**Kick-off: camera drone with wings that takes off and lands vertically**

Our customer is a dealer group that equips survey and inspection crews. The crews work from field edges without a runway, and multicopters don't stay up long enough for them. They need a small electric aeroplane that hovers for take-off and landing and cruises on its wing.

Targets:
- Payload of 190 g at the nose, besides a built-in forward camera (19 mm square module).
- 40 minutes on a charge with that payload, of which 3 in hover; cruise at about 65 km/h.
- Flying mass up to 3 kg, payload included.
- In balanced hover, full thrust at least 1.3 times the weight.
- Span up to 1,350 mm, length 1,050 mm, standing height 250 mm.
- Wings come off by hand, with no leads to unplug. No piece may then exceed 1,050 x 500 mm in plan, the crews' case.
- Loads: a 3 g pull-up, and 5 g lengthwise in a rough landing.
- Dry weather, strong sun, landing on short grass.
- Lights: red left, green right, white tail.

It must fit what the dealers stock: 22.2 V packs with XT60 plugs, autopilots on a 30.5 mm square of M3 holes, motors with four M3 holes on a 19 mm circle, and SMA antennas.

We plan 2,000 a year. Works cost is to stay under €600 with battery, because the dealers sell against multicopters at about €1,200.

We are a foam and plastics moulder with an electronics line. Two limits: our foam tools don't fill sections under 3 mm, and we can't cut carbon fibre, so it must arrive ready to fit. Crews will repair these aircraft themselves, so anything likely to fail should be reachable with a screwdriver.

---

**What hover and cruise ask for**

I budget 2,310 g ready to fly, plus 190 g of payload: 2,500 g, or 24.5 N. Cruise at 18 m/s wants little thrust. At a lift-to-drag ratio of 6, which I assume, drag is 24.5 / 6 = 4.1 N. Hover wants six times that, so hover sizes the motors and cruise sizes the battery.

The wing spans 1,200 mm and has about 0.24 m² of area. At a lift coefficient of 1.1 it stalls near 12 m/s, which leaves room below cruise for the change-over.

**Three rotors, two of them tilting**

The obvious layout has four lift rotors and a pusher. That takes five motors with controllers and propellers at about 67 g a set, and four of them idle in cruise. A tail-sitter needs fewer, but its camera looks at the sky in hover and its wing stands broadside to the wind. I take three rotors: two ahead of the wing that tilt forward for cruise, and a fixed one behind. Two tilt servos replace two complete drives, which serves the cost limit.

The front rotors sit 73 mm ahead of the wing's leading edge and the rear one 397 mm behind it. I estimate the balance point at 60 mm, and at 41 mm with the payload. The front pair then carries (397 - 41) / 470 = 76%, or 9.3 N each. I plan 14 N from each rotor. For a 200 mm disc that is 189 W of ideal power, or about 270 W at the shaft. At 14,300 rpm this is 0.18 N m, against the motor's rated 0.2.

The front propellers turn opposite ways. Tilting one 10° back and the other 10° forward yaws the aircraft with 9.3 x sin 10° x 0.4 = 0.65 N m, far more than the rear rotor's reaction.

**A boom as long as the rear disc**

The fuselage ends at 288 mm and the tail pod starts at 503 mm. The 200 mm disc passes between them, with 9 and 6 mm to spare in plan. A bought carbon tube, 14 x 12 mm, bridges the gap; like all the carbon, it arrives ready to fit. At the socket's end 14 N acts on a 111 mm lever: 1,550 N mm / 124 mm³ = 12.5 MPa. The opening for the motor's leads halves the section, but there the lever is only 65 mm: 910 / 61 = 15 MPa. Keys at both ends and a peg in the motor clamp keep tail and rotor upright.

**Tilting with a small servo**

The thrust line crosses the tilt axis, so thrust hardly loads the servo. What remains is the rotor's weight, about 0.02 N m, and side force on the disc. I allow 2 N at 46 mm, or 0.09 N m. The servo is rated at 0.2 and stalls at 0.55.

Two glass-filled nylon cheeks, 4.5 mm thick, straddle the nacelle. One rides on the servo arm, the other on a steel pin in a 3 x 8 x 4 ball bearing. Between them lies a 5 mm milled aluminium plate, which takes the motor's heat and the M2.5 threads in its ends. Cheeks, plate and pin are the same left and right, so none needs a mirrored version. The motor's leads are tied to the inner cheek and hang in a free loop to the nacelle.

**Wings that come off by hand**

A one-piece wing of 1,200 mm wouldn't fit the case, so the wings part 98 mm from the centre. A 7.9 x 6 mm carbon joiner stays in the fuselage and slides 122 mm into each spar. In a 3 g pull-up about 30 N acts 235 mm outside the joint: 7,000 N mm / 32.3 mm³ = 217 MPa, against some 600 MPa that I assume for lengthwise fibres.

A round joiner carries no twist. The front rotor pulls 131 mm ahead of it, 14 x 131 = 1,830 N mm, so two 4 mm pegs set 156 mm apart take 12 N each. They also line up the wing before its floating plug meets the socket. A sprung thumb latch with two barbs holds the wing on.

**Foam that our tools can fill**

Skins, wings and tail are moulded from foam beads. Trailing edges are 3 mm thick. Still too thin are at least the walls over the camera's seat, at 2.9 mm, over the hatch bolt and beside the fin spars' tips, at 2.7 mm, and under the magnet below the rear hatch, at 2.5 mm; all must grow. A flexible foam hinge would be thinner than our tools fill, so each aileron has three sunken nylon hinge points and each ruddervator four. Both sides of the gap are bevelled 15°, which clears 28° of travel.

The wings are hollowed behind 3.5 mm skins to save mass, and a foam cover closes the hollows and the channels for spar and wires. An aileron at full travel in cruise needs roughly 200 Pa x 0.011 m² x 16 mm = 0.035 N m; its servo stalls at 0.3.

Loaded joints are glass-filled nylon: ribs, nacelles, boom fittings. Outside trim is ASA for the sun, and lenses are polycarbonate. Battery floor, battery stop, nose bulkhead and board tray are laser-cut 2 mm plywood, which needs no tool.

**Battery, boards and air**

The pack holds 178 Wh in 860 g of lithium-ion cells. A lithium-polymer pack at 150 Wh/kg would weigh 1,180 g. Three motors at their rated torque and the electronics draw 59 A, and 87 A at peak torque. The pack gives 90 A, and the XT60 takes 60 A, or 100 A for ten seconds. A short behind it would draw some 500 A, if I assume 0.05 ohm for the full pack at 25.2 V. An 80 A fuse on the power board opens on that, yet carries 87 A, 1.1 times its rating, for seconds. It is screwed to two terminals, and the board comes out to change it.

The pack lies under two straps between a plywood stop and the board tray's edge. Air enters a slot over the camera, passes under the boards, and leaves through the sides and the rear hatch. Rear-motor and tail leads run inside the boom, with the motor's feed twisted for the compass's sake.

**Assembly and service**

Floor, tray and boom bulkhead go into the lower shell, then joiner and boom socket, then the upper shell. Root ribs follow, then boards through the hatches, boom, rear motor and the finished tail. The wings are built apart and slide on. Boards come out through the hatches again. Nacelles and rear clamp open with a screwdriver, but the speed controllers' wires are soldered.

**Check against the brief**

- Payload: missed for now. Lift and balance allow 190 g, and the nose unscrews at two tabs, but a nose that holds the payload is still to be drawn, once the dealers name the payload's size, mounts and view.
- Endurance: to be tested. Hover takes about 470 W, or 23 Wh. With 80% of the pack used, 119 Wh at about 155 W gives 46 minutes of cruise.
- Mass: met on budget at 2.5 kg. Should the foam come out dense, I estimate 2.7 kg, to be weighed.
- Hover thrust: met on paper. The front rotors limit it: 14 / 9.3 = 1.5 times the weight. Thrust is to be measured.
- Size: met, at 1,200 x 917 x 198 mm.
- Case and wings: met. The fuselage is 917 mm long and 440 mm wide over the joiner; each wing, 502 x 402 mm with its rotor, has one latch and no loose lead.
- 3 g: to be tested. The joiner holds on paper; spar, glue and foam need a wing load test.
- 5 g: the pack pushes with 42 N, about 20 MPa in its stop's tenons, or 42 x 14 / 16 mm³ = 37 MPa if it tips against the top edge. The plywood's strength must be set against that. To be tested.
- Sun, grass, dry weather: ageing and landings on grass to be tested. It lands on belly and skid with the rotors up. Vents and motors are unsealed.
- Lights: met, by red, green and clear lenses.
- Stocked parts: XT60, 30.5 mm square, 19 mm circle and SMA fit. Whether the dealers' packs suit the bay, drawn for 148 x 65 x 44 mm, and their autopilots our leads, is to be asked.
- Repair: missed in part. Socket screws would ask for hexagon keys, so motors, tilt servos, control links and boards have cross-head screws, and the pivot pins a slot. But motors and speed controllers need a soldering iron, and the servos of the control surfaces are glued in. Plugs in those leads and servos screwed to frames bonded into the foam must replace solder and glue, with room for plugs and frames still to be found. Propeller nuts need an 8 mm spanner and link nuts a 4 mm one; fixings for a screwdriver alone must replace them.
- Cost: not costed; quotes for 2,000 a year must be summed against €600. Three drives, shared cradle parts and plywood serve it.

Weak spots: losing one rotor in hover loses the aircraft. The tilt has no brake, so a failed servo can bring the same fall. The autopilot therefore hovers over one spot, no higher than 20 m, in no more than 8 m/s of wind and with at most 14 N from each rotor. It stops all rotors within half a second when a rotor or a tilt servo fails, which is to be tested on the ground. After a servo's failure all three still pull: in that time 42 N on 2.31 kg, without payload, can throw the aircraft 2.3 m sideways and leave it at 9.1 m/s; the fall lasts 2.0 s more. With the wind's drift that is 2.3 + 2.0 x 9.1 + 2.5 x 8 = 41 m, so the crew keeps a circle of 45 m radius clear round that spot. That counts no lift: a 6 to 1 glide from 20 m could reach 120 m plus the wind's drift, so a way to spoil the glide, or a wider circle, must be worked out before release. Tilted for cruise, the blades reach 29 mm below the belly, so a glide landing can break them; the autopilot first stops the rotors and tilts them up. Only pulling the battery plug isolates the power for certain, and that lies under the front hatch. A pull-out plug that is reached from outside, clear of the blades, still needs a place in the hull and a way for its thick leads. The model that follows has neither this plug, nor the plugs, frames and fixings for repair, nor the payload nose; all must come before its release.

design.py (build123d, millimetres) builds the pieces and their assembly, and ends with product, the parts list, where each made piece names the folder of its shop programs. Its other words: bodies: what moves as one, the first standing still; joins: how the copies of a body hold; joints: a tree, each at 0 in the pose drawn; stops: copies that meet at the end of a range; loops: pins that close a linkage; springs: their two ends; cables: drawn only; order: each copy with the way it comes from, and how far; show: about six seconds of the product at work; limbs: a latch, tab or flap that bends as part of its piece; yearly: how many are made in a year; spec: the ratings, loads, sizes and flows of such a product; drives: what moves each axis; tools: tool points with their payload; balances: it walks, flies, swims or balances. Part 1 of 4:

FILE: design.py
from functools import cache
from math import atan, cos, hypot, pi, radians, sin, sqrt, tan

from build123d import *

# X runs along the span to the left (red) tip, Y aft from the wing's leading edge, Z up from the belly.

# The skin. Aerofoil rows: leading edge x, y, z; trailing edge x, y, z; thickness; camber.
TRAILING_EDGE, CAMBER_AT = 3.0, 0.4  # a blunt edge that the foam beads can fill
WING_ROWS = [(87, 0, 67, 87, 229, 58, 27, 7), (556, 0, 66, 556, 175, 67, 18, 3.5), (571, 0.5, 66, 574, 173, 69, 17, 3.3), (579, 3, 66, 586, 172, 72, 15, 3),
             (585, 10, 66.5, 594, 171, 75, 11.5, 1.5), (588, 20, 67, 598.5, 170, 77, 7, 0), (589.5, 34, 67.5, 600, 169, 77.5, 2.5, -0.5)]
FIN_ROWS = [(12, 510, 0, 12, 646, 0, 12, 0), (211, 608, 0, 211, 707, 0, 8.5, 0), (216, 611, 0, 217, 709, 0, 7.5, 0), (219, 617, 0, 220.5, 710, 0, 5, 0), (220.5, 627, 0, 221.5, 710, 0, 2, 0)]
FIN_FAIRING = [(14, 507, 0, 14, 649, 0, 21, 2.8), (36, 523, 0, 36, 652, 0, 10, 0)]
# Hull rows: y; heights of top, shoulder, shelf top, edge top, edge low, shelf low, armpit and keel; half widths of pod and wing root.
HULL_ROWS = [(-207, 67, 63, 56, 51, 45, 40, 30, 11, 40, 40), (-204, 71.5, 66, 57, 52, 45, 40, 30, 7.5, 43.5, 43.5), (-194, 75, 68.5, 58, 52, 45, 40, 30, 5.5, 46.5, 46.5),
             (-157, 79, 72, 60, 52, 45, 40, 32, 3.5, 49.5, 49.5), (-130, 81.5, 74, 62, 53, 46, 41, 33, 2, 51, 51), (-100, 83.5, 76, 66, 58, 51, 45, 37, 1, 52.5, 52.5),
             (-58, 86, 78.5, 70, 65, 58, 52, 43, 0, 54, 55), (-32, 87.5, 80, 72, 67, 62, 58, 50, 0, 54, 61), (-14, 88.5, 81, 73, 68, 64, 61, 54, 0, 54, 73),
             (-3, 89, 82, 73.5, 68, 65.5, 63, 56, 0, 54, 88), (3, 89.3, 82.5, 74, 70, 65, 63, 57, 0, 54, 104), (12, 89.6, 83.5, 77, 75.5, 62, 61.3, 57, 0, 54, 112),
             (30, 90, 85.5, 81.5, 81, 59, 58.7, 56, 0, 54, 112), (75, 90.5, 87, 84.5, 84, 57.5, 57.3, 55, 0, 54, 112), (125, 89, 84.5, 80.5, 80, 57.7, 57.5, 55, 0, 52, 112),
             (175, 85.5, 77.5, 71.7, 71.3, 58, 58, 55, 2, 48, 112), (215, 81, 71, 63.5, 62.3, 57.5, 57.3, 54.5, 9, 41, 110), (227, 79.5, 70, 62, 59.5, 57, 56.5, 54, 12, 38, 96),
             (232, 78.5, 69.5, 62, 59, 56, 55.5, 52.5, 13.5, 37, 72), (240, 77, 68.5, 62, 58, 54.5, 53, 49, 16, 35, 51), (252, 74.5, 66.5, 60.5, 56, 51.5, 49, 45, 20, 31.5, 36),
             (268, 70, 63, 56.5, 52.5, 48, 45, 41, 26, 25.5, 26), (282, 63.5, 59, 53.5, 50.5, 46.5, 44, 41.5, 32, 18, 18), (288, 59, 56, 52, 50, 46.5, 44.5, 43, 37, 12, 12)]
HULL_SEAM = [(-260, 48.5), (-130, 48.5), (-58, 61.5), (-3, 66.7), (58, 70), (150, 66), (228, 58.2), (240, 56.2), (280, 48), (340, 48)]  # y, z where the shells meet
TAIL_POD = [(503, 17), (530, 19.5), (575, 21), (620, 19.5), (659, 14.5)]  # y, radius
SKID = [(547, 32), (574, 1), (618, 1), (620, 34)]  # y, z

DRAFT, WALL, PLY = 1.0, 1.6, 2.0

# Wing joint
JOINT_X, RIB_PLATE, RIB_WALL, RIB_PROUD, RIB_GAP = 98, 2.0, 1.4, 0.2, 0.1
HULL_RIB_PLAN = [(87, -30), (87, 27), (57, 59, 6), (57, 107, 6), (87, 138), (87, 260)]
WING_RIB_PLAN = [(110, -30), (110, 29), (121, 42, 4), (121, 125, 4), (110, 138), (110, 260)]
HULL_RIB_ROW = (54, -8, 67.3, 54, 234, 57.8, 31.5, 8.1)
PEGS, PEG_D, PEG_LONG, PEG_CONE = [(14, 69), (170, 64.5)], 4, 18, 5  # y, z; they set the wing straight 6 mm before its plug meets the socket
LATCH_Y, LATCH_ROOT, LATCH_TIP, LATCH_HALF, LATCH_EAR, LINTEL_Z, LATCH_FLOOR = 86, 64, 114, 12, 17, 79.6, 74
LATCH_FOOT, LATCH_BARB, LATCH_BENDS = (58, 74, 81.2, 83.2), 1.5, 75  # foot: x from and to, z from and to
PLUG_Y, PLUG_Z, PLUG_W, PLUG_H, PLUG_LONG, PLUG_NOSE, PLUG_FLOAT = 34, 70, 20, 9, 12, 7, 0.4
PLUG_RIM, PLUG_FLANGE, PLUG_CATCH = 1.5, 0.8, (4, 0.8, 0.8)  # the flange's rim and thickness; a catch's width, thickness and barb
SPAR_Y, SPAR_Z, SPAR_D, SPAR_END, JOINER_D, JOINER_END = 58, 70, 10, 520, 7.9, 220
REAR_SPAR_Y, REAR_SPAR_Z, REAR_SPAR_D, REAR_SPAR_END = 120, 67, 4, 455
DUCT_Y, COVER_Z, COVER_BACK = 43, SPAR_Z - SPAR_D / 2 - 0.1, 66  # the wires' channel and its cover
BAYS = [(236, 390, 14, 39.5), (396, 555, 14, 39.5), (128, 168, 66.5, 114.5), (173, 227, 96, 114.5), (232, 303, 66.5, 114.5), (354, 400, 66.5, 114.5), (405, 455, 66.5, 114.5),
        (128, 218, 125.5, 175), (223, 313, 125.5, 175)]  # x from and to, y from and to
BAY_SKIN, BAY_LAND = 3.5, 4
LENS_X, LENS_Y = 571, 57
LENS_ROOM = [(569, 2.5, 66, 571, 173, 68.7, 14.5, 3.3), (578, 5, 66, 585, 172, 72, 12.5, 3), (584, 12.5, 66.5, 593, 171, 75, 9, 1.5), (586.5, 23, 67, 597, 170, 77, 4.5, 0)]
LIGHT_BOARD, LIGHT_AT, LIGHT_LEAD = (22, 9, 1.0), (40, 68), 7.5

# Control surfaces
AILERON_FROM, AILERON_TO, AILERON_Y, AILERON_Z, AILERON_HORN = 325, 556, 140, 68.3, 345
RUDDER_FROM, RUDDER_TO, RUDDER_Y, RUDDER_SWEEP, RUDDER_HORN = 37, 188, 611, 20, 57
HINGE_GAP, END_GAP, BEVEL, HINGE_D, HINGE_LEG = 0.8, 1.5, 15, 2.5, 10  # sunken hinge points in place of a foam web, which is too thin to mould here
AILERON_HINGES, RUDDER_HINGES = (40, 125, 210), (22, 58, 94, 130)  # along the hinge line
SERVO_ARM, HORN_DROP, HORN_POST, HORN_FOOT, LINK_LENGTH, BALL_OUT = 18, 21, 13, 8, 49, 4.5
AILERON_SERVO_Z, RUDDER_SERVO_Z = 68, -4
SERVO_CASE, SERVO_CAP, SERVO_NEAR, SERVO_FAR, SERVO_HALF, SERVO_LUG = 25, 3, 5.75, 17.25, 6, 4.5  # a 23 x 12 x 25 micro servo

# Nacelles and tilt joints
NACELLE_X, TILT_Y, TILT_Z, NACELLE_SEAM = 200, -73, 71, 66.7
# Rows: y, half width, top, seam, bottom, chamfer.
NACELLE_ROWS = [(-86, 13.5, 80.5, TILT_Z, 62, 1.5), (-81, 16.5, 81, TILT_Z, 61.5, 1.5), (-48, 16.5, 81.5, TILT_Z, 61.5, 1.5), (-36, 16.5, 82, NACELLE_SEAM, 61, 3),
                (0, 16.5, 83, NACELLE_SEAM, 59.5, 3), (45, 15.5, 85, NACELLE_SEAM, 56.5, 3), (78, 13, 83, NACELLE_SEAM, 58.3, 1)]
SADDLE_PLAN, SADDLE_PROUD = [(27, -8), (27, 6), (24, 40), (14.5, 90, 3)], 1.0
NACELLE_SCREWS = [(-11, -45), (11, -45), (-5, 28), (-5, 76)]  # x, y
LEAD_PORT_X, LEAD_PORT_Y, LEAD_PORT = -15.6, -32.5, (6.4, 10)  # in the inboard wall, for the motor's leads
TIE_AT, TIE_W, TIE_T = (7.7, 11), 2.5, 0.8  # on the idler cheek, for the same leads
VENTS, VENT_FROM, VENT_TO = (-5.5, 0, 5.5), -31, -8
BEARING_AT, SERVO_AT = -16.3, 13.5  # along the tilt axis, outboard
CHEEK_IN, CHEEK_T, CHEEK_HALF, CHEEK_FOOT, CHEEK_SEAT = 17.5, 4.5, 13, 7, 0.8
PLATE_TOP, PLATE_T, PLATE_HALF, PLATE_SCREW, PLATE_BORE = 23, 5, 11.5, 8.5, 8
PLATE_END = CHEEK_IN + CHEEK_SEAT
ARM_FACE, ARM_T, ARM_SCREW, ARM_NUT = 22.6, 2, 14, 1.9
PIVOT_BOSS, PIN_HEAD, PIN_JOURNAL, PIN_SHOULDER, PIN_LENGTH = 6, (7, 2.2), 2.98, 6.75, 10.9

# Rotors: a 2807 outrunner has four M3 holes on a 19 mm circle and an M5 shaft
MOTOR_CIRCLE, BELL_D, BELL_TOP, HUB_T = 19, 33.5, 19, 8
MOTOR_HOLES = [(MOTOR_CIRCLE / 2 * cos(radians(a)), MOTOR_CIRCLE / 2 * sin(radians(a))) for a in range(45, 360, 90)]
BLADE = [(5, 10, 30, 5), (15, 14, 30, 3), (28, 21, 28, 2.4), (45, 23, 24, 2), (65, 20, 17, 1.6), (85, 14.5, 13.5, 1.2), (96, 9, 12, 0.9), (100, 4, 11.5, 0.6)]  # radius, chord, pitch angle, thickness

# Boom and tail
BOOM_Z, BOOM_D, BOOM_FROM, BOOM_TO = 48, 14, 212, 560
BOOM_KEY = (3, 5)  # width and length of the key that clocks each end of the boom
SOCKET_Y, SOCKET_HALF, SOCKET_D, SOCKET_FLANGE, KEEL_HALF, KEEL_END = 257, 29, 18, (20, 17), 12.5, 270
FRAME_HALF, FRAME_TOP, FRAME_T, FRAME_CUP, FRAME_TENON = 33, 66, 2, 10, 12  # the bulkhead at the boom's front end
HUB_CUP, HUB_WIDEST, HUB_END, HUB_R, HUB_LUG, HUB_LUG_D, LUG_REACH = 20, 583, 590, 9.3, -24, 7, 17  # the tail's hub; its lugs end at that place along the fins' spars
ROTOR_Y, MOUNT_FROM, MOUNT_HALF, MOUNT_R, MOUNT_TOP, MOUNT_BOTTOM, MOUNT_GAP = 397, 329, 10.5, 15.5, 64, 37, 0.4
MOUNT_SCREWS = [(side * 11.2, y) for y in (MOUNT_FROM + 4.5, ROTOR_Y) for side in (1, -1)]
BOOM_WIRE_HOLE, BOOM_PEG, MOUNT_DECK = 338, 365, 2.5
CONE_FROM, CONE_R, CONE_FLUTE, TAIL_LENS = 473, 11.5, (4.5, 1.4), 14  # the flute: half its width, and its depth in front
TAIL_Z, TAIL_DIHEDRAL = 42, 45
FIN_SPAR_AHEAD, FIN_SPAR_D, FIN_SPAR = 17, 3, (-37, 165)  # ahead of the hinge line, and along it

# Fuselage
NOSE_Y, NOSE_FACE, CAMERA_Z, CHIN = -157, -196, 36, [(-210, 29, 26), (-160, 25, 1)]  # chin: y, half width, z
NOSE_RAKE = [(-210, 62), (-204, 24), (-196, 2)]  # y, z: the cheeks lean back toward the belly
TAB_Y, TAB_X, TAB_H, SIDE_ANGLE = -136, 50.7, 15, 3.2
ANCHOR_LONG, ANCHOR_HALF = 11, 7
PROBE_Y, PROBE_Z, PROBE_OUT, PROBE_BACK, PROBE_LONG, STATIC_AT = -125, 35, 7.8, -6, 25, 8
OUTLET_Y, OUTLET_Z, OUTLET = 190, 35, (26, 16)
FRONT_HATCH, FRONT_SEAT, FRONT_OPENING = (41, -122, 82), (70, 80), (36.5, -117, 49)  # half width, from, to; the seat's heights at its ends
REAR_HATCH, REAR_SEAT, REAR_OPENING = (32, 112, 211), (79, 71), (27, 124, 199)
MAGNET_Y = 118  # 119 mm from the compass, where the pair gives under 10 uT
TUB, FLOOR_Z, TRAY_Z, TRAY_FROM = [(38, -160), (41, -100), (41, 128), (33, 192), (24, SOCKET_Y - SOCKET_HALF)], 12, 22, 33
BULKHEAD_Y = -151
BATTERY, BATTERY_Y, PAD, PAD_T = (65, 148, 44), -41.5, (50, 110, 5), 1  # twelve 21700 cells: three wide, two high, two end to end
STRAPS, STRAP_W, STRAP_LONG, STRAP_LAP = (-82, -4), 20, 300, 60
STOP_Y, STOP_HIGH, TENON_X, TENON_W = -118, 14, 20, 12
SHIELD_PLAN, SHIELD_TOP, BOLT_Z, BOLT_PIN, BOLT_KNOB, BOLT_BACK, BOLT_TRAVEL, SPRING_FITTED = [(25, 82.5, 1.5), (25, 96, 2), (8, 108, 3)], 90.8, 82.6, 89, 4.5, 92, 5.5, 12.5
BOLT_HALF, BOLT_NOSE, BOLT_RAMP, BOLT_END, HOUSING_HALF = 4.3, 3.4, 57, 98.5, 6.3
GRIP_FROM, GRIP_TO, GRIP_TOP = 56, 75, 98.5
SCOOP_Y = 150
GPS_Y, GPS_COVER, GPS_FLOOR = 237, 36, 64
ANTENNA_X, ANTENNA_Y, ANTENNA_SEAT, ANTENNA_TOP = 45, 170, 83.2, 193
ANTENNA_PLAN = [(8.5, -8.5, 8), (10.5, 12, 2)]
BOARD_T, SPACER, T_NUT = 1.6, 4, 4.2
POWER_BOARD, POWER_Y, POWER_HOLES = (72, 90), 80, [(31, -40), (-31, -40), (22, 41), (-22, 41)]
FLIGHT_BOARD, FLIGHT_Y, FLIGHT_HOLES = (52, 68), 161, [(x * 15.25, y * 15.25) for x in (1, -1) for y in (1, -1)]  # the usual 30.5 mm square
XT60_AT, XT30_AT, FUSE_AT = (0, -37), [(19, -36), (-19, -36), (0, -14)], (0, 8)  # on the power board
XT60_PINS, XT30_PINS = (7.2, 4.5), (5, 1.8)  # pitch and hole of the XT60 and XT30 plugs
POWER_SOCKETS = {"flight controller": (0, 40), "video": (-31, -21), "left tilt": (30, 12), "right tilt": (30, 22)}
FLIGHT_SOCKETS = {"power": (0, -30), "tail": (0, 30), "rear motor": (11.5, 30), "left wing": (22.3, 0), "right wing": (-22.3, 0), "airspeed": (22.3, -26), "video": (-22.3, -26), "receiver": (22.3, 26),
                  "satellite": (-22.3, 26), "telemetry": (22.3, -13.5), "gimbal": (-22.3, 13.5)}
BATTERY_WIRE, FEED_WIRE, PHASE_WIRE, CORE = 4.5, 3, 2.3, 0.9  # over the silicone: 12, 16, 18 and 28 AWG
CONNECTOR = (6, 12, 3.6)  # a servo's plug in its socket


# ---------------------------------------------------------------- sketches and tool bodies
def outline(points, radius=0.0, plane=Plane.XY):
    """A polygon with rounded corners; a third number is that corner's own radius."""
    area = sum(a[0] * b[1] - b[0] * a[1] for a, b in zip(points, [*points[1:], points[0]]))
    points = list(points) if area > 0 else list(points)[::-1]
    with BuildSketch(plane) as sketch:
        Polygon(*[p[:2] for p in points], align=None)
        for p in points:
            if r := (p[2] if len(p) > 2 else radius):
                fillet(sketch.vertices().sort_by_distance((p[0], p[1], 0))[0], r)
    return sketch.sketch


def rect(u0, u1, v0, v1, radius=0.0, plane=Plane.XY):
    return outline([(u0, v0), (u1, v0), (u1, v1), (u0, v1)], radius, plane)


def both_sides(points):
    """Half an outline, completed by its mirror image."""
    return [*points, *[(-p[0], *p[1:]) for p in points[::-1] if p[0]]]


def level(z):
    return Plane.XY.offset(z)


def across(x):
    """The plane at that x; its axes are y and z."""
    return Plane.YZ.offset(x)


def station(y):
    """The plane at that y; its axes are x and z, and it faces forward."""
    return Plane.XZ.offset(-y)


def prism(sketch, amount, taper=0.0):
    with BuildPart() as tool:
        extrude(sketch, amount, taper=taper)
    return tool.part


def block(x0, x1, y0, y1, z0, z1, radius=0.0, taper=0.0):
    """A box from the level z0 to the level z1, up or down, that narrows by the taper on its way."""
    return prism(rect(x0, x1, y0, y1, radius, level(z0)), z1 - z0, taper)


def rod(start, end, d, taper=0.0):
    """A cylinder, or a cone that narrows by the taper toward its end."""
    way = Vector(end) - Vector(start)
    plane, less = Plane(start, z_dir=way), way.length * tan(radians(taper))
    return Solid.make_cone(d / 2, d / 2 - less, way.length, plane) if taper else Solid.make_cylinder(d / 2, way.length, plane)


def pilot(mouth, way):
    """The cored hole for a 2.2 tapping screw."""
    return rod(mouth, Vector(mouth) + Vector(way) * 9, 1.85, 0.6)


def turned(points, axis=Axis.Z):
    """A body of revolution through points of (radius, place along the axis)."""
    plane = Plane.XZ if axis == Axis.Z else Plane.XY if axis == Axis.Y else Plane.YX
    with BuildPart() as tool:
        revolve(outline(points, plane=plane), axis)
    return tool.part


def mirrored(piece):
    with BuildPart() as other:
        add(piece)
        mirror(about=Plane.YZ, mode=Mode.REPLACE)
    return other.part


def left_and_right(tools):
    return [*tools, *[tool.mirror(Plane.YZ) for tool in tools]]


def between(a, b, share):
    return tuple(u + (v - u) * share for u, v in zip(a, b))


def faired(rows, count, step):
    """Rows at even steps, on curves that pass through the given rows and never overshoot them."""
    steps = [step(a, b) for a, b in zip(rows, rows[1:])]
    rates = [[(v - u) / h for u, v in zip(a, b)] for a, b, h in zip(rows, rows[1:], steps)]
    slopes = [rates[0], *([2 * p * q / (p + q) if p * q > 0 else 0 for p, q in zip(a, b)] for a, b in zip(rates, rates[1:])), rates[-1]]
    out = []
    for i in range(count):
        s, k = i * sum(steps) / (count - 1), 0
        while k < len(steps) - 1 and s > steps[k]:
            s, k = s - steps[k], k + 1
        t, h = s / steps[k], steps[k]
        out.append([(1 + 2 * t) * (1 - t) ** 2 * a + t * (1 - t) ** 2 * h * p + t * t * (3 - 2 * t) * b + t * t * (t - 1) * h * q for a, b, p, q in zip(rows[k], rows[k + 1], slopes[k], slopes[k + 1])])
    return out


# ---------------------------------------------------------------- the skin
def foil_point(row, share, side, blunt=TRAILING_EDGE):
    """A point of a four-digit aerofoil at that share of the chord; side is 1 above, -1 below, 0 on the camber line."""
    thick, camber = row[6:]
    half = 5 * thick * (0.2969 * sqrt(share) - 0.126 * share - 0.3516 * share**2 + 0.2843 * share**3 - 0.1036 * share**4) + blunt / 2 * share**2
    arch = 1 - ((share - CAMBER_AT) / (CAMBER_AT if share < CAMBER_AT else 1 - CAMBER_AT)) ** 2
    return Vector(between(row[:3], row[3:6], share)) + Vector(0, 0, camber * arch + side * half)


def foil(row, grow=0.0, end=1.0, blunt=TRAILING_EDGE):
    """The closed section of a row, grown all round and cut off at a share of its chord."""
    turns = [k / 12 for k in range(-12, 13)]
    spot = lambda t: foil_point(row, end * (1 - cos(t * pi / 2)), 1 if t > 0 else -1, blunt)
    span = (Vector(row[3:6]) - Vector(row[:3])).cross(Vector(0, 0, 1)).normalized()
    points = [spot(t) + span.cross(spot(t + 0.001) - spot(t - 0.001)).normalized() * grow for t in turns]
    skin = Edge.make_spline(points, parameters=turns)
    return Wire([skin, Edge.make_line(points[-1], points[0])])


def wing_row(x):
    root, tip = WING_ROWS[:2]
    return between(root, tip, (x - root[0]) / (tip[0] - root[0]))


def panel(rows):
    """Straight from the first row to the second, then rounded off through the others."""
    straight = Solid.make_loft([foil(row) for row in rows[:2]], ruled=True)
    tip = Solid.make_loft([foil(row) for row in faired(rows[1:], 14, lambda a, b: hypot(b[0] - a[0], (b[1] - a[1]) / 2, (b[6] - a[6]) / 2))])
    return straight.fuse(tip, glue=True)


@cache
def wing_skin():
    return panel(WING_ROWS)


@cache
def fin_skin():
    return panel(FIN_ROWS).fuse(Solid.make_loft([foil(row) for row in FIN_FAIRING], ruled=True))


def hull_section(y, top, shoulder, shelf_top, edge_top, edge_low, shelf_low, armpit, keel, pod, reach):
    shelf = pod + 0.55 * (reach - pod)
    half = [(0, top), (0.35 * pod, top), (0.72 * pod, top - 0.25 * (top - shoulder)), (0.96 * pod + 0.15 * (reach - pod), shoulder), (shelf, shelf_top), (reach, edge_top), (reach, edge_low), (shelf, shelf_low),
            (0.995 * pod, armpit), (0.96 * pod, keel + 0.45 * (armpit - keel)), (0.82 * pod, keel + 0.5), (0.4 * pod, keel), (0, keel)]
    knots = [0] * 3 + list(range(len(half) - 2)) + [len(half) - 3] * 3
    return Wire([Edge.make_bspline([(side * x, y, z) for x, z in half[::side]], knots, 3) for side in (1, -1)])


@cache
def hull_skin():
    """Nose, pod and wing roots as one flowing body."""
    return Solid.make_loft([hull_section(*row) for row in faired(HULL_ROWS, 64, lambda a, b: hypot(b[0] - a[0], 1.5 * (b[10] - a[10]), 2 * (b[9] - a[9])) ** 0.7)])


@cache
def tail_pod_skin(grow=0.0):
    with BuildPart() as pod:
        with BuildSketch():
            with BuildLine():
                side = Spline(*[(r + grow, y) for y, r in TAIL_POD])
                Polyline(side @ 1, (0, TAIL_POD[-1][0]), (0, TAIL_POD[0][0]), side @ 0)
            make_face()
        revolve(axis=Axis.Y)
    return pod.part.rotate(Axis.Y, 90).translate((0, 0, BOOM_Z))


# ---------------------------------------------------------------- wing joint
def rib_body(row, grow, end=1.0):
    """The wing's section at the joint, drawn out to a row and grown all round."""
    return Solid.make_loft([foil(wing_row(JOINT_X), grow, end), foil(row, grow + 0.3, end)], ruled=True)


def wing_rib_body(grow, end=1.0):
    row = wing_row(JOINT_X)
    return rib_body((123, *row[1:3], 123, *row[4:]), grow, end)


def hull_rib_body(grow, end=1.0):
    return rib_body(HULL_RIB_ROW, grow, end)


RIB_INSIDE, RIB_END, RIB_TAIL = RIB_PROUD - RIB_WALL, 0.94, 227.4


def wing_rib_plan(more=0.0):
    """All that the wing's rib covers, seen from above."""
    return prism(outline([(80, -30), *[(p[0] + more, *p[1:]) for p in WING_RIB_PLAN], (80, 260)], plane=level(30)), 80)


def hull_rib_plan(more=0.0):
    """The fuselage's rib has its half of the lozenge on top only."""
    lozenge = prism(outline([(140, -30), *[(p[0] - more, *p[1:]) for p in HULL_RIB_PLAN], (140, 260)], plane=level(72)), 38)
    return lozenge.fuse(block(HULL_RIB_PLAN[0][0] - more, 140, -30, 260, 30, 72))


def latch_plan(more=0.0):
    half = [(LATCH_ROOT - more, 8 + more, 2), (80, LATCH_HALF + more, 6), (LATCH_TIP + more, LATCH_HALF + more, 3)]
    return outline([*half, *[(x, -y, r) for x, y, r in half[::-1]]], plane=level(LATCH_FLOOR))


def rib_openings(lintel, play):
    """The ways through a rib for spar, plug and latch."""
    plate = across(JOINT_X - 3)
    return [rod((JOINT_X - 3, SPAR_Y, SPAR_Z), (JOINT_X + 3, SPAR_Y, SPAR_Z), SPAR_D + 0.1),
            prism(rect(PLUG_Y - PLUG_W / 2 - play, PLUG_Y + PLUG_W / 2 + play, PLUG_Z - PLUG_H / 2 - play, PLUG_Z + PLUG_H / 2 + play, 2, plate), 6),
            prism(rect(LATCH_Y - LATCH_EAR - 0.4, LATCH_Y + LATCH_EAR + 0.4, LATCH_FLOOR, lintel, 0.5, plate), 6), Pos(0, LATCH_Y, 0) * prism(latch_plan(0.5), 20)]


def plug_flange(x, more=0.0):
    wide, high = PLUG_W / 2 + PLUG_RIM + more, PLUG_H / 2 + PLUG_RIM + more
    return rect(-wide, wide, -high, high, 2, across(x))


def latch_rails():
    """Two lands under the fuselage rib's skin, to which the latch's foot is bonded."""
    start = JOINT_X - RIB_PLATE + 0.5
    return [prism(rect(y - 2.2, y + 2.2, LATCH_FOOT[3] - 0.15, 92, plane=across(start)), LATCH_FOOT[0] - start, 0.55) for y in (LATCH_Y - 15, LATCH_Y + 15)]


@cache
def make_left_hull_rib():
    with BuildPart() as rib:
        add(hull_rib_body(RIB_PROUD))
        add(hull_rib_plan() & block(40, 140, -30, RIB_TAIL + 1, 30, 110), mode=Mode.INTERSECT)
        add(hull_rib_body(RIB_INSIDE, RIB_END) & block(40, JOINT_X - RIB_PLATE, -30, 260, 30, 110), mode=Mode.SUBTRACT)
        add([rail & hull_rib_body(RIB_PROUD - 0.6) for rail in latch_rails()])
        add(rib_openings(LINTEL_Z + 0.9, 0.1), mode=Mode.SUBTRACT)
        for y, z in PEGS:
            add(Pos(JOINT_X, y, z) * turned([(0, -1), (PEG_D / 2, -1), (PEG_D / 2, 2), (PEG_D / 2 - 0.1, PEG_LONG - PEG_CONE), (0.7, PEG_LONG), (0, PEG_LONG)], Axis.X))
    return rib.part


@cache
def make_left_wing_rib():
    with BuildPart() as rib:
        add(wing_rib_body(RIB_PROUD))
        add(wing_rib_plan() & block(JOINT_X + RIB_GAP, 140, -30, RIB_TAIL, 30, 110), mode=Mode.INTERSECT)
        add(wing_rib_body(RIB_INSIDE, RIB_END) & block(JOINT_X + RIB_PLATE, 140, -30, 260, 30, 110), mode=Mode.SUBTRACT)
        add(rib_openings(LINTEL_Z, PLUG_FLOAT), mode=Mode.SUBTRACT)
        add(Pos(0, PLUG_Y, PLUG_Z) * prism(plug_flange(JOINT_X + RIB_GAP, PLUG_FLOAT), PLUG_FLANGE, DRAFT), mode=Mode.SUBTRACT)  # the seat of the plug's flange
        for y, z in PEGS:  # slots along the chord: the joiner alone places the wing fore and aft
            with BuildSketch(across(JOINT_X)), Locations((y, z)):
                SlotOverall(PEG_D + 1, PEG_D + 0.2)
            extrude(amount=3, mode=Mode.SUBTRACT)
    return rib.part


def make_right_hull_rib():
    return mirrored(make_left_hull_rib())


def make_right_wing_rib():
    return mirrored(make_left_wing_rib())


LATCH_UNDER = [(57.5, LATCH_FOOT[2]), (66, LATCH_FOOT[2]), (67.5, 85.2), (88, 83.8), (90, 77.2), (106.5, 77.2), (108, 82.6), (LATCH_TIP + 1, 82.6)]  # x, z


def make_wing_latch():
    """A thumb pad on a springy tongue. Its two barbs catch behind the wing rib's plate, its shoulders behind the fuselage rib's."""
    low, ear, catch, (heel, toe, sole, land) = LATCH_UNDER[4][1], LINTEL_Z - 0.2, JOINT_X + RIB_PLATE + 0.35, LATCH_FOOT
    with BuildPart() as latch:
        extrude(outline([*LATCH_UNDER, (LATCH_TIP + 1, 85), (JOINT_X, 85), (LATCH_ROOT, 87.3), (LATCH_ROOT, land), (57.5, land)], plane=station(0)), LATCH_HALF + 1, both=True)
        extrude(latch_plan(), 20, mode=Mode.INTERSECT)
        fork = [(heel, LATCH_EAR), (toe, LATCH_EAR), (toe, 12.5), (66, 12.5)]
        extrude(outline([*fork, *[(x, -y) for x, y in fork[::-1]]], plane=level(sole)), land - sole)
        add(block(92, JOINT_X - RIB_PLATE - 0.1, -20, 20, low, ear))
        barb = [(92, low), (106.5, low), (106.5, ear - 1.2), (catch + 1, LINTEL_Z + LATCH_BARB), (catch, LINTEL_Z + LATCH_BARB), (catch, ear), (92, ear)]
        extrude(outline(barb, plane=station(0)), LATCH_EAR, both=True)
        add(block(92, 104, -9.8, 9.8, low, 82.6, 1, 2), mode=Mode.SUBTRACT)
        for x in (104, 107, 110):  # thumb ridges
            add(block(x, x + 1.4, -8, 8, 84.8, 85.4, 0, 20))
    return latch.part


# ---------------------------------------------------------------- hinged surfaces
# A hinge's frame: X along the hinge line, outboard; Y aft; Z to the upper skin. A linkage's frame lies likewise at its horn.
AILERON_HINGE = Pos(AILERON_FROM, AILERON_Y, AILERON_Z)
RUDDER_HINGE = Pos(RUDDER_FROM, RUDDER_Y, 0) * Rot(0, 0, RUDDER_SWEEP)
AILERON_HORN_AT = Pos(AILERON_HORN, AILERON_Y + 0.5, AILERON_Z)
RUDDER_HORN_AT = Pos(RUDDER_HORN, RUDDER_Y + (RUDDER_HORN + BALL_OUT - RUDDER_FROM) * tan(radians(RUDDER_SWEEP)) + 1, 0)


def servo_place(horn, z):
    """The top of the servo's gear cap, one link ahead of the horn; the long end of the case points forward."""
    x, y, level_z = horn.position
    rise = (z - SERVO_ARM) - (level_z - HORN_DROP)
    return Pos(x - 3.5, y - sqrt(LINK_LENGTH**2 - rise**2), z) * Rot(180, 0, 0)


AILERON_SERVO, RUDDER_SERVO = servo_place(AILERON_HORN_AT, AILERON_SERVO_Z), servo_place(RUDDER_HORN_AT, RUDDER_SERVO_Z)


def bevelled(hinge, start, x0, x1, side):
    """All that lies behind a vee at the hinge line, between two stations; side 1 bevels the surface, -1 its wing."""
    lean = side * 30 * tan(radians(BEVEL))
    vee = prism(outline([(start, 0), (start + lean, 30), (120, 30), (120, -30), (start + lean, -30)], plane=across(-60)), 330)
    return (hinge * vee) & block(x0, x1, -50, 900, -50, 150)


def servo_pocket(place):
    """Open to the underside: case, lugs, and room for the arm's swing."""
    x, y, z = place.position
    top, low = z + SERVO_HALF + 0.05, z - 25
    return [block(x - SERVO_CASE - 0.1, x + 0.2, y - SERVO_FAR - 0.1, y + SERVO_NEAR + 0.1, low, top),
            block(x - 9.5, x - 6, y - SERVO_FAR - SERVO_LUG - 0.4, y + SERVO_NEAR + SERVO_LUG + 0.4, low, top), block(x, x + 7, y - 11, y + 11, low, z + 4.5)]


def horn_seat(place):
    return [place * block(-HORN_FOOT - 0.1, HORN_FOOT + 0.1, 5.9, 20.1, -15, -3.2), place * block(-1.1, 1.1, HORN_POST - 2.1, HORN_POST + 2.1, -4, 4), place * block(-4.1, 4.1, HORN_POST - 4.1, HORN_POST + 4.1, 3, 15)]


def hinge_holes(hinge, spots, side):
    """Start and end of each drilled hole; side 1 in the surface, -1 in its wing."""
    return [((hinge * Pos(x, 0, 0)).position, (hinge * Pos(x, side * (HINGE_LEG + 1.5), 0)).position) for x in spots]


def control_surface(skin, hinge, x0, x1, horn, spots):
    with BuildPart() as surface:
        add(skin)
        add(bevelled(hinge, HINGE_GAP / 2, x0 + END_GAP / 2, x1 - END_GAP / 2, 1), mode=Mode.INTERSECT)
        add(horn_seat(horn), mode=Mode.SUBTRACT)
        add([rod(a, b, HINGE_D + 0.05) for a, b in hinge_holes(hinge, spots, 1)], mode=Mode.SUBTRACT)
    return surface.part


@cache
def make_left_aileron(spots=AILERON_HINGES):
    return control_surface(wing_skin(), AILERON_HINGE, AILERON_FROM, AILERON_TO, AILERON_HORN_AT, spots)


@cache
def make_left_ruddervator(spots=RUDDER_HINGES):
    return control_surface(fin_skin(), RUDDER_HINGE, RUDDER_FROM, RUDDER_TO, RUDDER_HORN_AT, spots)


def make_right_aileron():
    return mirrored(make_left_aileron())


def make_right_ruddervator():
    return mirrored(make_left_ruddervator())


def make_control_horn():
    with BuildPart() as horn:
        with BuildSketch(across(0)):
            with BuildLine():
                Polyline((7, -4), (19, -4))
                CenterArc((0, -HORN_DROP), 3.2, 0, 360)
            make_hull()
            with Locations((HORN_POST, -0.1)):
                Rectangle(4, 8.6)
            with Locations((0, -HORN_DROP)):
                Circle(1.1, mode=Mode.SUBTRACT)
        extrude(amount=1, both=True)
        add(block(-HORN_FOOT, HORN_FOOT, 6, 20, -4.6, -3.2))
    return horn.part


def make_horn_keeper():
    with BuildPart() as keeper:
        with BuildSketch():
            RectangleRounded(8, 8, 1)
            Rectangle(2.3, 4.3, mode=Mode.SUBTRACT)
        extrude(amount=1.2)
    return keeper.part


LINK_STEM, LINK_GRIP, PUSHROD_D = 13, 7, 2
PUSHROD_LONG = LINK_LENGTH - 2 * (LINK_STEM - LINK_GRIP)


def make_pushrod():
    with BuildPart() as pushrod:
        with BuildSketch(station(0)):
            Circle(PUSHROD_D / 2)
        extrude(amount=PUSHROD_LONG / 2, both=True)
    return pushrod.part


# ---------------------------------------------------------------- wing
def saddle_body(grow, reach=40):
    """The wing's section at the nacelle, grown all round."""
    return Solid.extrude(Face(foil(wing_row(NACELLE_X), grow, 0.7)), (2 * reach, 0, 0)).translate((-NACELLE_X - reach, 0, 0))


def saddle_plan(more=0.0):
    return both_sides([(p[0] + more, p[1] + more * (p[1] > 0), *p[2:]) for p in SADDLE_PLAN])


def cover_plan(more=0.0):
    """The foam panel that closes the bays and the channels of spars and wires."""
    front, aft, middle = BAYS[0][2] - BAY_LAND - more, BAYS[-1][3] + BAY_LAND + more, REAR_SPAR_Y + 5 + more
    inner, outer = BAYS[0][0] - BAY_LAND - more, BAYS[1][1] + BAY_LAND + more
    corners = [(90, 20 - more), (130 + more, 20 - more), (161 + more, DUCT_Y - 3 - more), (inner, DUCT_Y - 3 - more), (inner, front), (outer, front), (outer, DUCT_Y - 3 - more),
               (LENS_X + more, DUCT_Y - 3 - more), (LENS_X + more, COVER_BACK + more), (REAR_SPAR_END + 30 + more, COVER_BACK + more), (REAR_SPAR_END + 5 + more, middle),
               (BAYS[-1][1] + BAY_LAND + more, middle), (BAYS[-1][1] + BAY_LAND + more, aft), (BAYS[-2][0] - BAY_LAND - more, aft), (BAYS[-2][0] - BAY_LAND - more, middle), (90, middle)]
    return prism(outline(corners, plane=level(COVER_Z)), -20)


def bay(x0, x1, y0, y1):
    """A hollow that follows both skins, part in the wing and part in its cover."""
    sections = []
    for row in (wing_row(x0), wing_row(x1)):
        steps = [y0 + (y1 - y0) * k / 3 for k in range(4)]
        roof = [(row[0], y, foil_point(row, y / row[4], 1).Z - BAY_SKIN) for y in steps]
        floor = [(row[0], y, min(foil_point(row, y / row[4], -1).Z + BAY_SKIN, COVER_Z - 0.6)) for y in (y1, y0)]
        sections.append(Wire.make_polygon(roof + floor))
    return Solid.make_loft(sections, ruled=True)


def cover_bays():
    """Toward the tip the cover is too thin to be hollowed."""
    return [bay(*size) for size in BAYS if size[1] <= 400]


def groove(y, z, d, x0, x1):
    """A round-topped slot for a spar, open to the underside."""
    return rod((x0, y, z), (x1, y, z), d).fuse(block(x0, x1, y - d / 2, y + d / 2, z - 25, z))


def lens_corner():
    return block(LENS_X, 620, -20, LENS_Y, 40, 100)


@cache
def wing_foam():
    """The skin, less the seats of rib, saddle and lens."""
    with BuildPart() as foam:
        add(wing_skin())
        add(block(JOINT_X + RIB_PLATE, 620, -20, 260, 40, 100), mode=Mode.INTERSECT)
        add(wing_rib_plan(0.1) - wing_rib_body(RIB_INSIDE - 0.05, RIB_END - 0.002), mode=Mode.SUBTRACT)
        seat = prism(outline(saddle_plan(0.1), plane=level(40)), 60) - saddle_body(SADDLE_PROUD - WALL - 0.05)
        add(Pos(NACELLE_X, 0, 0) * seat, mode=Mode.SUBTRACT)
        add(lens_corner(), mode=Mode.SUBTRACT)
        add([rod((NACELLE_X + x, y, 40), (NACELLE_X + x, y, 100), 9) for x, y in NACELLE_SCREWS if y > 0], mode=Mode.SUBTRACT)
    return foam.part


AILERON_LEAD = AILERON_SERVO.position.X - SERVO_CASE - 5
PEG_HOLES = [((JOINT_X + RIB_PLATE, y, z), (JOINT_X + PEG_LONG + 1, y, z), PEG_D + 1) for y, z in PEGS]  # mouth, end, diameter


def wing_pockets():
    """All that opens to the wing's underside."""
    return [cover_plan(0.1), groove(SPAR_Y, SPAR_Z, SPAR_D + 0.1, 90, SPAR_END + 1), groove(REAR_SPAR_Y, REAR_SPAR_Z, REAR_SPAR_D + 0.1, 90, REAR_SPAR_END + 1),
            block(90, LENS_X + 0.1, DUCT_Y, SPAR_Y - 4, 50, SPAR_Z + 0.5),
            prism(outline([(90, PLUG_Y - 12), (129, PLUG_Y - 12), (160, DUCT_Y + 0.5), (160, SPAR_Y - 3), (90, SPAR_Y - 3)], plane=level(PLUG_Z + 5.2)), -25),
            prism(outline([(NACELLE_X + x, y) for x, y in [(-1, -5), (12, -5), (12, DUCT_Y + 1), (-7, DUCT_Y + 1), (3, DUCT_Y - 9), (3, 14)]], plane=level(71)), -21),
            block(AILERON_LEAD - 4.5, AILERON_LEAD + 5.2, DUCT_Y + 1, SPAR_Y + 12, 50, 77.3), block(AILERON_LEAD - 4.5, AILERON_LEAD + 5.2, SPAR_Y, AILERON_SERVO.position.Y + SERVO_NEAR + 0.1, 50, 74),
            *servo_pocket(AILERON_SERVO), *[bay(*size) for size in BAYS]]


def wing_holes():
    return [*PEG_HOLES, *[(a, b, HINGE_D + 0.05) for a, b in hinge_holes(AILERON_HINGE, AILERON_HINGES, -1)]]


@cache
def make_left_wing(drilled=True):
    with BuildPart() as wing:
        add(wing_foam())
        add(bevelled(AILERON_HINGE, -HINGE_GAP / 2, AILERON_FROM - END_GAP / 2, AILERON_TO + END_GAP / 2, -1), mode=Mode.SUBTRACT)
        add(Part() + wing_pockets(), mode=Mode.SUBTRACT)
        add(block(90, LATCH_TIP + 2, LATCH_Y - LATCH_EAR - 1, LATCH_Y + LATCH_EAR + 1, LATCH_FLOOR, 100, 2), mode=Mode.SUBTRACT)
        if drilled:
            add([rod(*hole) for hole in wing_holes()], mode=Mode.SUBTRACT)
    return wing.part


@cache
def make_left_spar_cover():
    with BuildPart() as cover:
        add(wing_foam())
        add(cover_plan(), mode=Mode.INTERSECT)
        add(Part() + [*servo_pocket(AILERON_SERVO), *cover_bays()], mode=Mode.SUBTRACT)
    return cover.part


def lens_room(grow=0.0):
    return Solid.make_loft([foil((x, y - grow, z, *rest[:3], rest[3] + 2 * grow, rest[4])) for x, y, z, *rest in LENS_ROOM], ruled=True)


@cache
def make_left_tip_lens():
    with BuildPart() as lens:
        add(wing_skin())
        add(lens_corner(), mode=Mode.INTERSECT)
        add(lens_room(), mode=Mode.SUBTRACT)
    return lens.part


def make_right_wing():
    return mirrored(make_left_wing())


def make_right_spar_cover():
    return mirrored(make_left_spar_cover())


def make_right_tip_lens():
    return mirrored(make_left_tip_lens())


# ---------------------------------------------------------------- nacelles and tilt joints
def nacelle_half(side, wall=0.0):
    """The arm above (1) or below (-1) its seam; with a wall, the room inside it."""
    sections = []
    for k, (y, half, top, seam, bottom, corner) in enumerate(NACELLE_ROWS[:-1] if wall else NACELLE_ROWS):
        high = abs((top if side > 0 else bottom) - seam) - wall
        half, corner, slope = half - wall, max(corner - 0.6 * wall, 0.5), tan(radians(1.5))
        points = both_sides([(half, -1 if wall else 0), (half - slope * (high - corner), high - corner), (half - slope * high - corner, high)])
        sections.append(Wire.make_polygon([(x, y + (k == 0) * (wall + slope * h), seam + side * h) for x, h in points]))
    return Solid.make_loft(sections, ruled=True)


def nacelle_ports():
    """Half in each shell: the seats of the bearing and its flange, the way for the servo's hub, and the window at its lug."""
    axis = lambda x: (x, TILT_Y, TILT_Z)
    return [rod(axis(-19), axis(-12), 8), rod(axis(-19), axis(BEARING_AT + 0.9), 9.8), rod(axis(13.6), axis(19), 8.6), prism(outline([(-55, TILT_Z), (-54.5, TILT_Z + 6), (-51, TILT_Z + 6), (-50.5, TILT_Z), (-51, TILT_Z - 6), (-54.5, TILT_Z - 6)], plane=across(13.6)), 5.4)]


def lead_port(more=0.0, reach=3.0):
    """A notch that widens toward the top shell's seam, in a wall at x = 0."""
    half, high = LEAD_PORT[0] / 2 + more, LEAD_PORT[1] + more
    corners = [(LEAD_PORT_Y + y, NACELLE_SEAM + z, r) for y, z, r in both_sides([(half + 0.4, 0, 0), (half, high, 2)])]
    return prism(outline(corners, plane=across(-reach)), 2 * reach)


def nacelle_shell(side):
    roof = TILT_Z + side * 9
    with BuildPart() as shell:
        add(saddle_body(SADDLE_PROUD))
        extrude(outline(saddle_plan(), plane=level(NACELLE_SEAM)), side * 25, taper=DRAFT, mode=Mode.INTERSECT)
        add(nacelle_half(side))
        add(nacelle_half(side, WALL), mode=Mode.SUBTRACT)
        add(saddle_body(SADDLE_PROUD - WALL), mode=Mode.SUBTRACT)
        # ribs that cradle the servo, with its lugs between the outer two
        for x in (-6, 4.2, 7.3):
            add(block(x - 0.65, x + 0.65, TILT_Y - 12, TILT_Y + 20.5, roof, TILT_Z, 0, 0.6))
        add(prism(outline([(TILT_Y + y, TILT_Z + z) for y, z in [(-SERVO_NEAR - 0.25, 0), (-SERVO_NEAR - 0.05, SERVO_HALF + 0.02), (SERVO_FAR + 0.05, SERVO_HALF + 0.02), (SERVO_FAR + 0.25, 0),
                                                                   (SERVO_FAR + 0.05, -SERVO_HALF - 0.02), (-SERVO_NEAR - 0.05, -SERVO_HALF - 0.02)]], plane=across(-8)), 18), mode=Mode.SUBTRACT)
        add(block(-15.7, BEARING_AT + 3.7, TILT_Y - 6.5, TILT_Y + 6.5, roof, TILT_Z, 0, 0.6))
        add(nacelle_ports(), mode=Mode.SUBTRACT)
        for x, y in NACELLE_SCREWS:
            if side > 0:
                top = 81.2 if y < 0 else 83.3
                add(rod((x, y, top), (x, y, NACELLE_SEAM), 4.9, 0.6))
                add(pilot((x, y, NACELLE_SEAM), (0, 0, 1)), mode=Mode.SUBTRACT)
            else:
                add(rod((x, y, 61.6 if y < 0 else 58.1), (x, y, NACELLE_SEAM), 7.6, DRAFT))
                add(rod((x, y, 52), (x, y, NACELLE_SEAM - 2), 5.4, DRAFT), mode=Mode.SUBTRACT)
                add(rod((x, y, 60), (x, y, NACELLE_SEAM), 2.4), mode=Mode.SUBTRACT)
        if side > 0:
            for x in VENTS:
                add(block(x - 1, x + 1, VENT_FROM, VENT_TO, 84, 79, 0.8, DRAFT), mode=Mode.SUBTRACT)
            add(Pos(LEAD_PORT_X, 0, 0) * lead_port(), mode=Mode.SUBTRACT)
        else:
            add([block(x - 1.2, x + 1.2, -24, -9, 58, 64, 1, DRAFT) for x in (9.5, -9.5)], mode=Mode.SUBTRACT)  # the speed controller's air leaves here
    return shell.part


@cache
def make_left_nacelle_top():
    return nacelle_shell(1)


@cache
def make_left_nacelle_bottom():
    return nacelle_shell(-1)


def make_right_nacelle_top():
    return mirrored(make_left_nacelle_top())


def make_right_nacelle_bottom():
    return mirrored(make_left_nacelle_bottom())


def cheek():
    """Lies on its inner face: X across the cradle's side, Y up from the pivot, Z outward."""
    top, screws = PLATE_TOP + 1.5, PLATE_TOP - PLATE_T / 2
    lean = atan((CHEEK_HALF - CHEEK_FOOT) / (top - 7))
    with BuildPart() as side:
        with BuildSketch():
            add(outline(both_sides([(CHEEK_FOOT * cos(lean), -CHEEK_FOOT * sin(lean)), (CHEEK_HALF, top - 8, 3), (CHEEK_HALF, top, 1)])))
            Circle(CHEEK_FOOT)
        extrude(amount=CHEEK_T, taper=DRAFT)
        add(block(-PLATE_HALF - 0.1, PLATE_HALF + 0.1, PLATE_TOP - PLATE_T - 0.1, PLATE_TOP + 0.1, 0, CHEEK_SEAT), mode=Mode.SUBTRACT)
        with Locations((PLATE_SCREW, screws, CHEEK_T), (-PLATE_SCREW, screws, CHEEK_T)):
            CounterSinkHole(1.4, 2.85, counter_sink_angle=90)
    return side.part


def arm_outline(more=0.0):
    with BuildSketch() as arm:
        Polygon((-3.98 - more, 0.35), (3.98 + more, 0.35), (2.39 + more, 19.2), (-2.39 - more, 19.2), align=None)
        Circle(4 + more)
        with Locations((0, 19)):
            Circle(2.4 + more)
    return arm.sketch


def arm_nut_pocket():
    with BuildPart() as pocket:
        with BuildSketch(), Locations((0, ARM_SCREW)):
            RegularPolygon(4.15 / 2, 6, major_radius=False)
        extrude(amount=ARM_NUT)
    return pocket.part


def make_drive_cheek():
    seat = ARM_FACE - ARM_T - CHEEK_IN
    with BuildPart() as drive:
        add(cheek())
        extrude(level(seat) * arm_outline(0.15), 3, mode=Mode.SUBTRACT)
        add(rod((0, 0, -1), (0, 0, 6), 7.3), mode=Mode.SUBTRACT)
        add([rod((0, ARM_SCREW, -1), (0, ARM_SCREW, 6), 2.2), arm_nut_pocket()], mode=Mode.SUBTRACT)
    return drive.part


def tie_grooves():
    """The cable tie lies sunk in the cheek's inner face; there is one groove for each side of the aircraft."""
    (x, y), half = TIE_AT, TIE_W / 2 + 0.2
    return left_and_right([block(x - 1.2, CHEEK_HALF, y - half, y + half, 0, TIE_T + 0.1)])


def make_idler_cheek():
    with BuildPart() as idler:
        add(cheek())
        extrude(outline(both_sides([(4.5, 7, 1), (8, 15.5, 1)]), plane=level(CHEEK_T)), -2.2, taper=2, mode=Mode.SUBTRACT)
        add(rod((0, 0, CHEEK_T), (0, 0, PIVOT_BOSS), 9.5, 5))
        add(rod((0, 0, -1), (0, 0, PIVOT_BOSS), 5), mode=Mode.SUBTRACT)
        add(tie_grooves(), mode=Mode.SUBTRACT)
        with BuildSketch(), Locations((0, TIE_AT[1])), GridLocations(2 * TIE_AT[0] - 1.2, 0, 2, 1):
            Rectangle(1.2, TIE_W + 0.4)
        extrude(amount=CHEEK_T, mode=Mode.SUBTRACT)
    return idler.part


PLATE_TAP, PLATE_DRILL, PLATE_CORNER, PLATE_WINDOW, PLATE_WINDOW_AT = 5.5, 7, 1, 7, 12.5

def make_motor_plate():
    """Its top face is z = 0. Four M2.5 holes in its ends take the cheeks."""
    with BuildPart() as plate:
        with BuildSketch():
            RectangleRounded(2 * PLATE_END, 2 * PLATE_HALF, PLATE_CORNER)
            Circle(PLATE_BORE / 2, mode=Mode.SUBTRACT)
            with Locations(*MOTOR_HOLES):
                Circle(1.6, mode=Mode.SUBTRACT)
            with Locations((PLATE_WINDOW_AT, 0), (-PLATE_WINDOW_AT, 0)):
                Circle(PLATE_WINDOW / 2, mode=Mode.SUBTRACT)
        extrude(amount=-PLATE_T)
        for x in (1, -1):
            for y in (PLATE_SCREW, -PLATE_SCREW):
                add(rod((x * PLATE_END, y, -PLATE_T / 2), (x * (PLATE_END - PLATE_TAP), y, -PLATE_T / 2), 2.5), mode=Mode.SUBTRACT)
                add(rod((x * PLATE_END, y, -PLATE_T / 2), (x * (PLATE_END - PLATE_DRILL), y, -PLATE_T / 2), 2.05), mode=Mode.SUBTRACT)
    return plate.part


PIN_THREAD, PIN_RELIEF, PIN_KEY = 4, (3, 1.5), (1, 1)  # key: width and depth of the screwdriver's slot


def make_pivot_pin():
    """A slotted head, an M4 thread for the cheek's insert, and a journal for the bearing."""
    (head, high), (neck, wide) = PIN_HEAD, PIN_RELIEF
    with BuildPart() as pin:
        add(turned([(0, high), (head / 2 - 0.4, high), (head / 2, high - 0.4), (head / 2, 0), (neck / 2, 0), (neck / 2, -wide), (PIN_THREAD / 2, -wide), (PIN_THREAD / 2, -PIN_SHOULDER + 0.3), (PIN_THREAD / 2 - 0.3, -PIN_SHOULDER),
                    (PIN_JOURNAL / 2, -PIN_SHOULDER), (PIN_JOURNAL / 2, -PIN_LENGTH + 0.3), (PIN_JOURNAL / 2 - 0.3, -PIN_LENGTH), (0, -PIN_LENGTH)]))
        with BuildSketch(level(high)):
            Rectangle(head + 1, PIN_KEY[0])
        extrude(amount=-PIN_KEY[1], mode=Mode.SUBTRACT)
    return pin.part


# ---------------------------------------------------------------- boom and tail
def mount_body(side, wall=0.0, floor=0.0):
    """The rear motor's clamp above (1) or below (-1) the boom's axis; with a wall and a floor, the room inside it."""
    start = BOOM_Z + side * MOUNT_GAP / 2
    high = (MOUNT_TOP if side > 0 else MOUNT_BOTTOM) - start - side * floor
    with BuildPart() as body:
        extrude(rect(wall - MOUNT_HALF, MOUNT_HALF - wall, MOUNT_FROM + 1.3 * wall, ROTOR_Y, 1, level(start)), high, taper=DRAFT)
        add(rod((0, ROTOR_Y, start), (0, ROTOR_Y, start + high), 2 * (MOUNT_R - wall), DRAFT))
    return body.part


def boom_seat():
    return rod((0, MOUNT_FROM - 3, BOOM_Z), (0, ROTOR_Y + MOUNT_R + 3, BOOM_Z), BOOM_D)


def mount_half(side):
    start, end = BOOM_Z + side * MOUNT_GAP / 2, MOUNT_TOP if side > 0 else MOUNT_BOTTOM
    with BuildPart() as half:
        add(mount_body(side))
        add(mount_body(side, WALL, MOUNT_DECK if side > 0 else WALL), mode=Mode.SUBTRACT)
        if side < 0:
            add(block(-9.6, 9.6, 379.5, 380.8, end + 1, start, 0, 0.6))
        for x, y in MOUNT_SCREWS:
            if side > 0:
                add(rod((x, y, start), (x, y, end), 6.2, 0.6) if y < ROTOR_Y else rod((x, y, end - 1), (x, y, start), 5.8, 0.6))
                add(pilot((x, y, start), (0, 0, 1)), mode=Mode.SUBTRACT)
            else:
                add(rod((x, y, start), (x, y, end), 7.9, 0.6) if y < ROTOR_Y else rod((x, y, end + 1), (x, y, start), 7.9, 0.6))
                add(rod((x, y, end), (x, y, start - 2), 5.3, DRAFT), mode=Mode.SUBTRACT)
                add(rod((x, y, end), (x, y, start), 2.4), mode=Mode.SUBTRACT)
        add(boom_seat(), mode=Mode.SUBTRACT)
        if side > 0:
            with Locations(*[(x, ROTOR_Y + y, end) for x, y in MOTOR_HOLES]):
                Hole(1.6, 3)
            with Locations((0, ROTOR_Y, end)):
                Hole(4, 3)
            add(block(-3.8, 3.8, 342, 379, end + 1, end - 3, 1.5, DRAFT), mode=Mode.SUBTRACT)
        else:
            add(rod((0, BOOM_PEG, end + 1), (0, BOOM_PEG, BOOM_Z - BOOM_D / 2 + 1.6), 3, 0.6))  # keeps the motor upright
            add([block(x - 1.2, x + 1.2, 342, 376, end - 1, end + 2.5, 1, DRAFT) for x in (5.5, -5.5)], mode=Mode.SUBTRACT)  # the speed controller's air leaves here
    return half.part


def make_rear_mount_top():
    return mount_half(1)


def make_rear_mount_bottom():
    return mount_half(-1)


def make_boom_socket():
    """A sleeve about Y with a flange that keys into both shells."""
    r, R, slope, (wide, high) = BOOM_D / 2 + 0.05, SOCKET_D / 2, SOCKET_HALF * tan(radians(0.6)), SOCKET_FLANGE
    with BuildPart() as socket:
        extrude(rect(-wide, wide, -high, high, 8, station(0)), 1, both=True)
        add(turned([(0, -SOCKET_HALF), (R - slope, -SOCKET_HALF), (R, 0), (R - slope, SOCKET_HALF), (0, SOCKET_HALF)], Axis.Y))
        add(turned([(0, -SOCKET_HALF), (r + slope, -SOCKET_HALF), (r, 0), (r + slope, SOCKET_HALF), (0, SOCKET_HALF)], Axis.Y), mode=Mode.SUBTRACT)
    return socket.part


def boom_cup(deep):
    """The room for one end of the boom, which stops at y = 0: a bore with a lead-in and a key; a negative depth opens forward."""
    r, way, (wide, long) = BOOM_D / 2 + 0.05, 1 if deep > 0 else -1, BOOM_KEY
    mouth = r + (abs(deep) - 3) * tan(radians(0.6))
    with BuildPart() as cup:
        add(turned([(0, 0), (r, 0), (r, 3 * way), (mouth, deep - 0.5 * way), (mouth + 0.5, deep), (0, deep)], Axis.Y))
        extrude(outline(both_sides([(wide / 2, 0), (wide / 2, 3 * way), (wide / 2 - 0.6, long * way)]), plane=level(1.1 - r)), -2, mode=Mode.SUBTRACT)
    return cup.part


def make_boom_bulkhead():
    """Takes the boom's front end, at y = 0. It stands in the board tray by two tenons and is bonded into slots in both shells."""
    foot, top, inner, outer = TRAY_Z + PLY - BOOM_Z, FRAME_TOP - BOOM_Z, FRAME_TENON - TENON_W / 2, FRAME_TENON + TENON_W / 2
    with BuildPart() as bulkhead:
        with BuildSketch(station(0)):
            add(outline(both_sides([(inner, foot), (inner, foot - PLY), (outer, foot - PLY), (outer, foot), (FRAME_HALF, foot, 1), (FRAME_HALF, top, 3)])))
            Circle(BOOM_D / 2 - 1, mode=Mode.SUBTRACT)
            with Locations((20, -3), (-20, -3)):
                RectangleRounded(10, 24, 4, mode=Mode.SUBTRACT)
        extrude(amount=FRAME_T)
        add(rod((0, 0, 0), (0, FRAME_CUP, 0), SOCKET_D, DRAFT))
        add(boom_cup(FRAME_CUP), mode=Mode.SUBTRACT)
    return bulkhead.part


def cone_flute(more=0.0):
    """A shallow channel along the cone's top, which runs out at the pod."""
    (end, R), (half, deep) = TAIL_POD[0], CONE_FLUTE
    with BuildPart() as flute:
        for y, wide, floor in ((0, half, CONE_R - deep), (end - CONE_FROM, half - 1, R + 0.1)):
            with BuildSketch(station(y)):
                add(rect(-wide - more, wide + more, floor - more, 2 * R))
        loft()
    return flute.part


def make_tail_cone():
    """A cone about Y round a sleeve for the boom, open toward the pod."""
    (end, R), r = TAIL_POD[0], BOOM_D / 2 + 0.05
    long = end - CONE_FROM
    with BuildPart() as cone:
        add(turned([(r + 0.5, 0), (CONE_R - 1.5, 0), (CONE_R, 1.5), (R - 1.6, long * 0.6), (R, long), (r + 0.3, long), (r, 0.5)], Axis.Y))
        add(turned([(R - WALL, long), (R - 1.6 - WALL, long * 0.6), (CONE_R - WALL + 0.3, 3), (r + 1.9, 3), (r + 1.6, long)], Axis.Y) - cone_flute(WALL), mode=Mode.SUBTRACT)
        add(cone_flute(), mode=Mode.SUBTRACT)
    return cone.part


def tail_dome(less=0.0):
    r, long = TAIL_POD[-1][1] - less, TAIL_LENS - less
    return turned([(0, 0), (r, 0), (r - 0.2, long, r - 2), (0, long)], Axis.Y)


def make_tail_lens():
    with BuildPart() as lens:
        add(tail_dome())
        add(tail_dome(1.3), mode=Mode.SUBTRACT)
    return lens.part


FIN = Pos(0, 0, TAIL_Z) * Rot(0, -TAIL_DIHEDRAL, 0)
FIN_SPAR_LINE = RUDDER_HINGE * Pos(0, -FIN_SPAR_AHEAD, 0)
TAIL_LEAD_Y = RUDDER_SERVO.position.Y - 5
TAIL_LEAD = Pos(0, TAIL_LEAD_Y, BOOM_Z) * Rot(0, -33.5, 0)  # from the boom's axis to the fin's root


def lead_holes(mouth):
    """Mouth, end and diameter of the holes for the plugs of the tail's servos."""
    a, b = [(TAIL_LEAD * Pos(x, 0, 0)).position for x in (mouth, 4)]
    return [(Vector(side * a.X, a.Y, a.Z), Vector(side * b.X, b.Y, b.Z), 7.5) for side in (1, -1)]


def along_spars(d, back, start, end, draft=0.0):
    """On each fin's spar, a round-nosed section that reaches so far aft of it."""
    rear = d / 2 + back * tan(radians(draft))
    with BuildPart() as body:
        with BuildSketch(across(start)):
            with BuildLine():
                Polyline((0, -d / 2), (back, -rear), (back, rear), (0, d / 2))
                CenterArc((0, 0), d / 2, 90, 180)
            make_face()
        extrude(amount=end - start)
    return left_and_right([FIN * FIN_SPAR_LINE * body.part])


def spar_grooves():
    return along_spars(FIN_SPAR_D + 0.1, 12, FIN_SPAR[0] - 1, HUB_LUG, DRAFT)
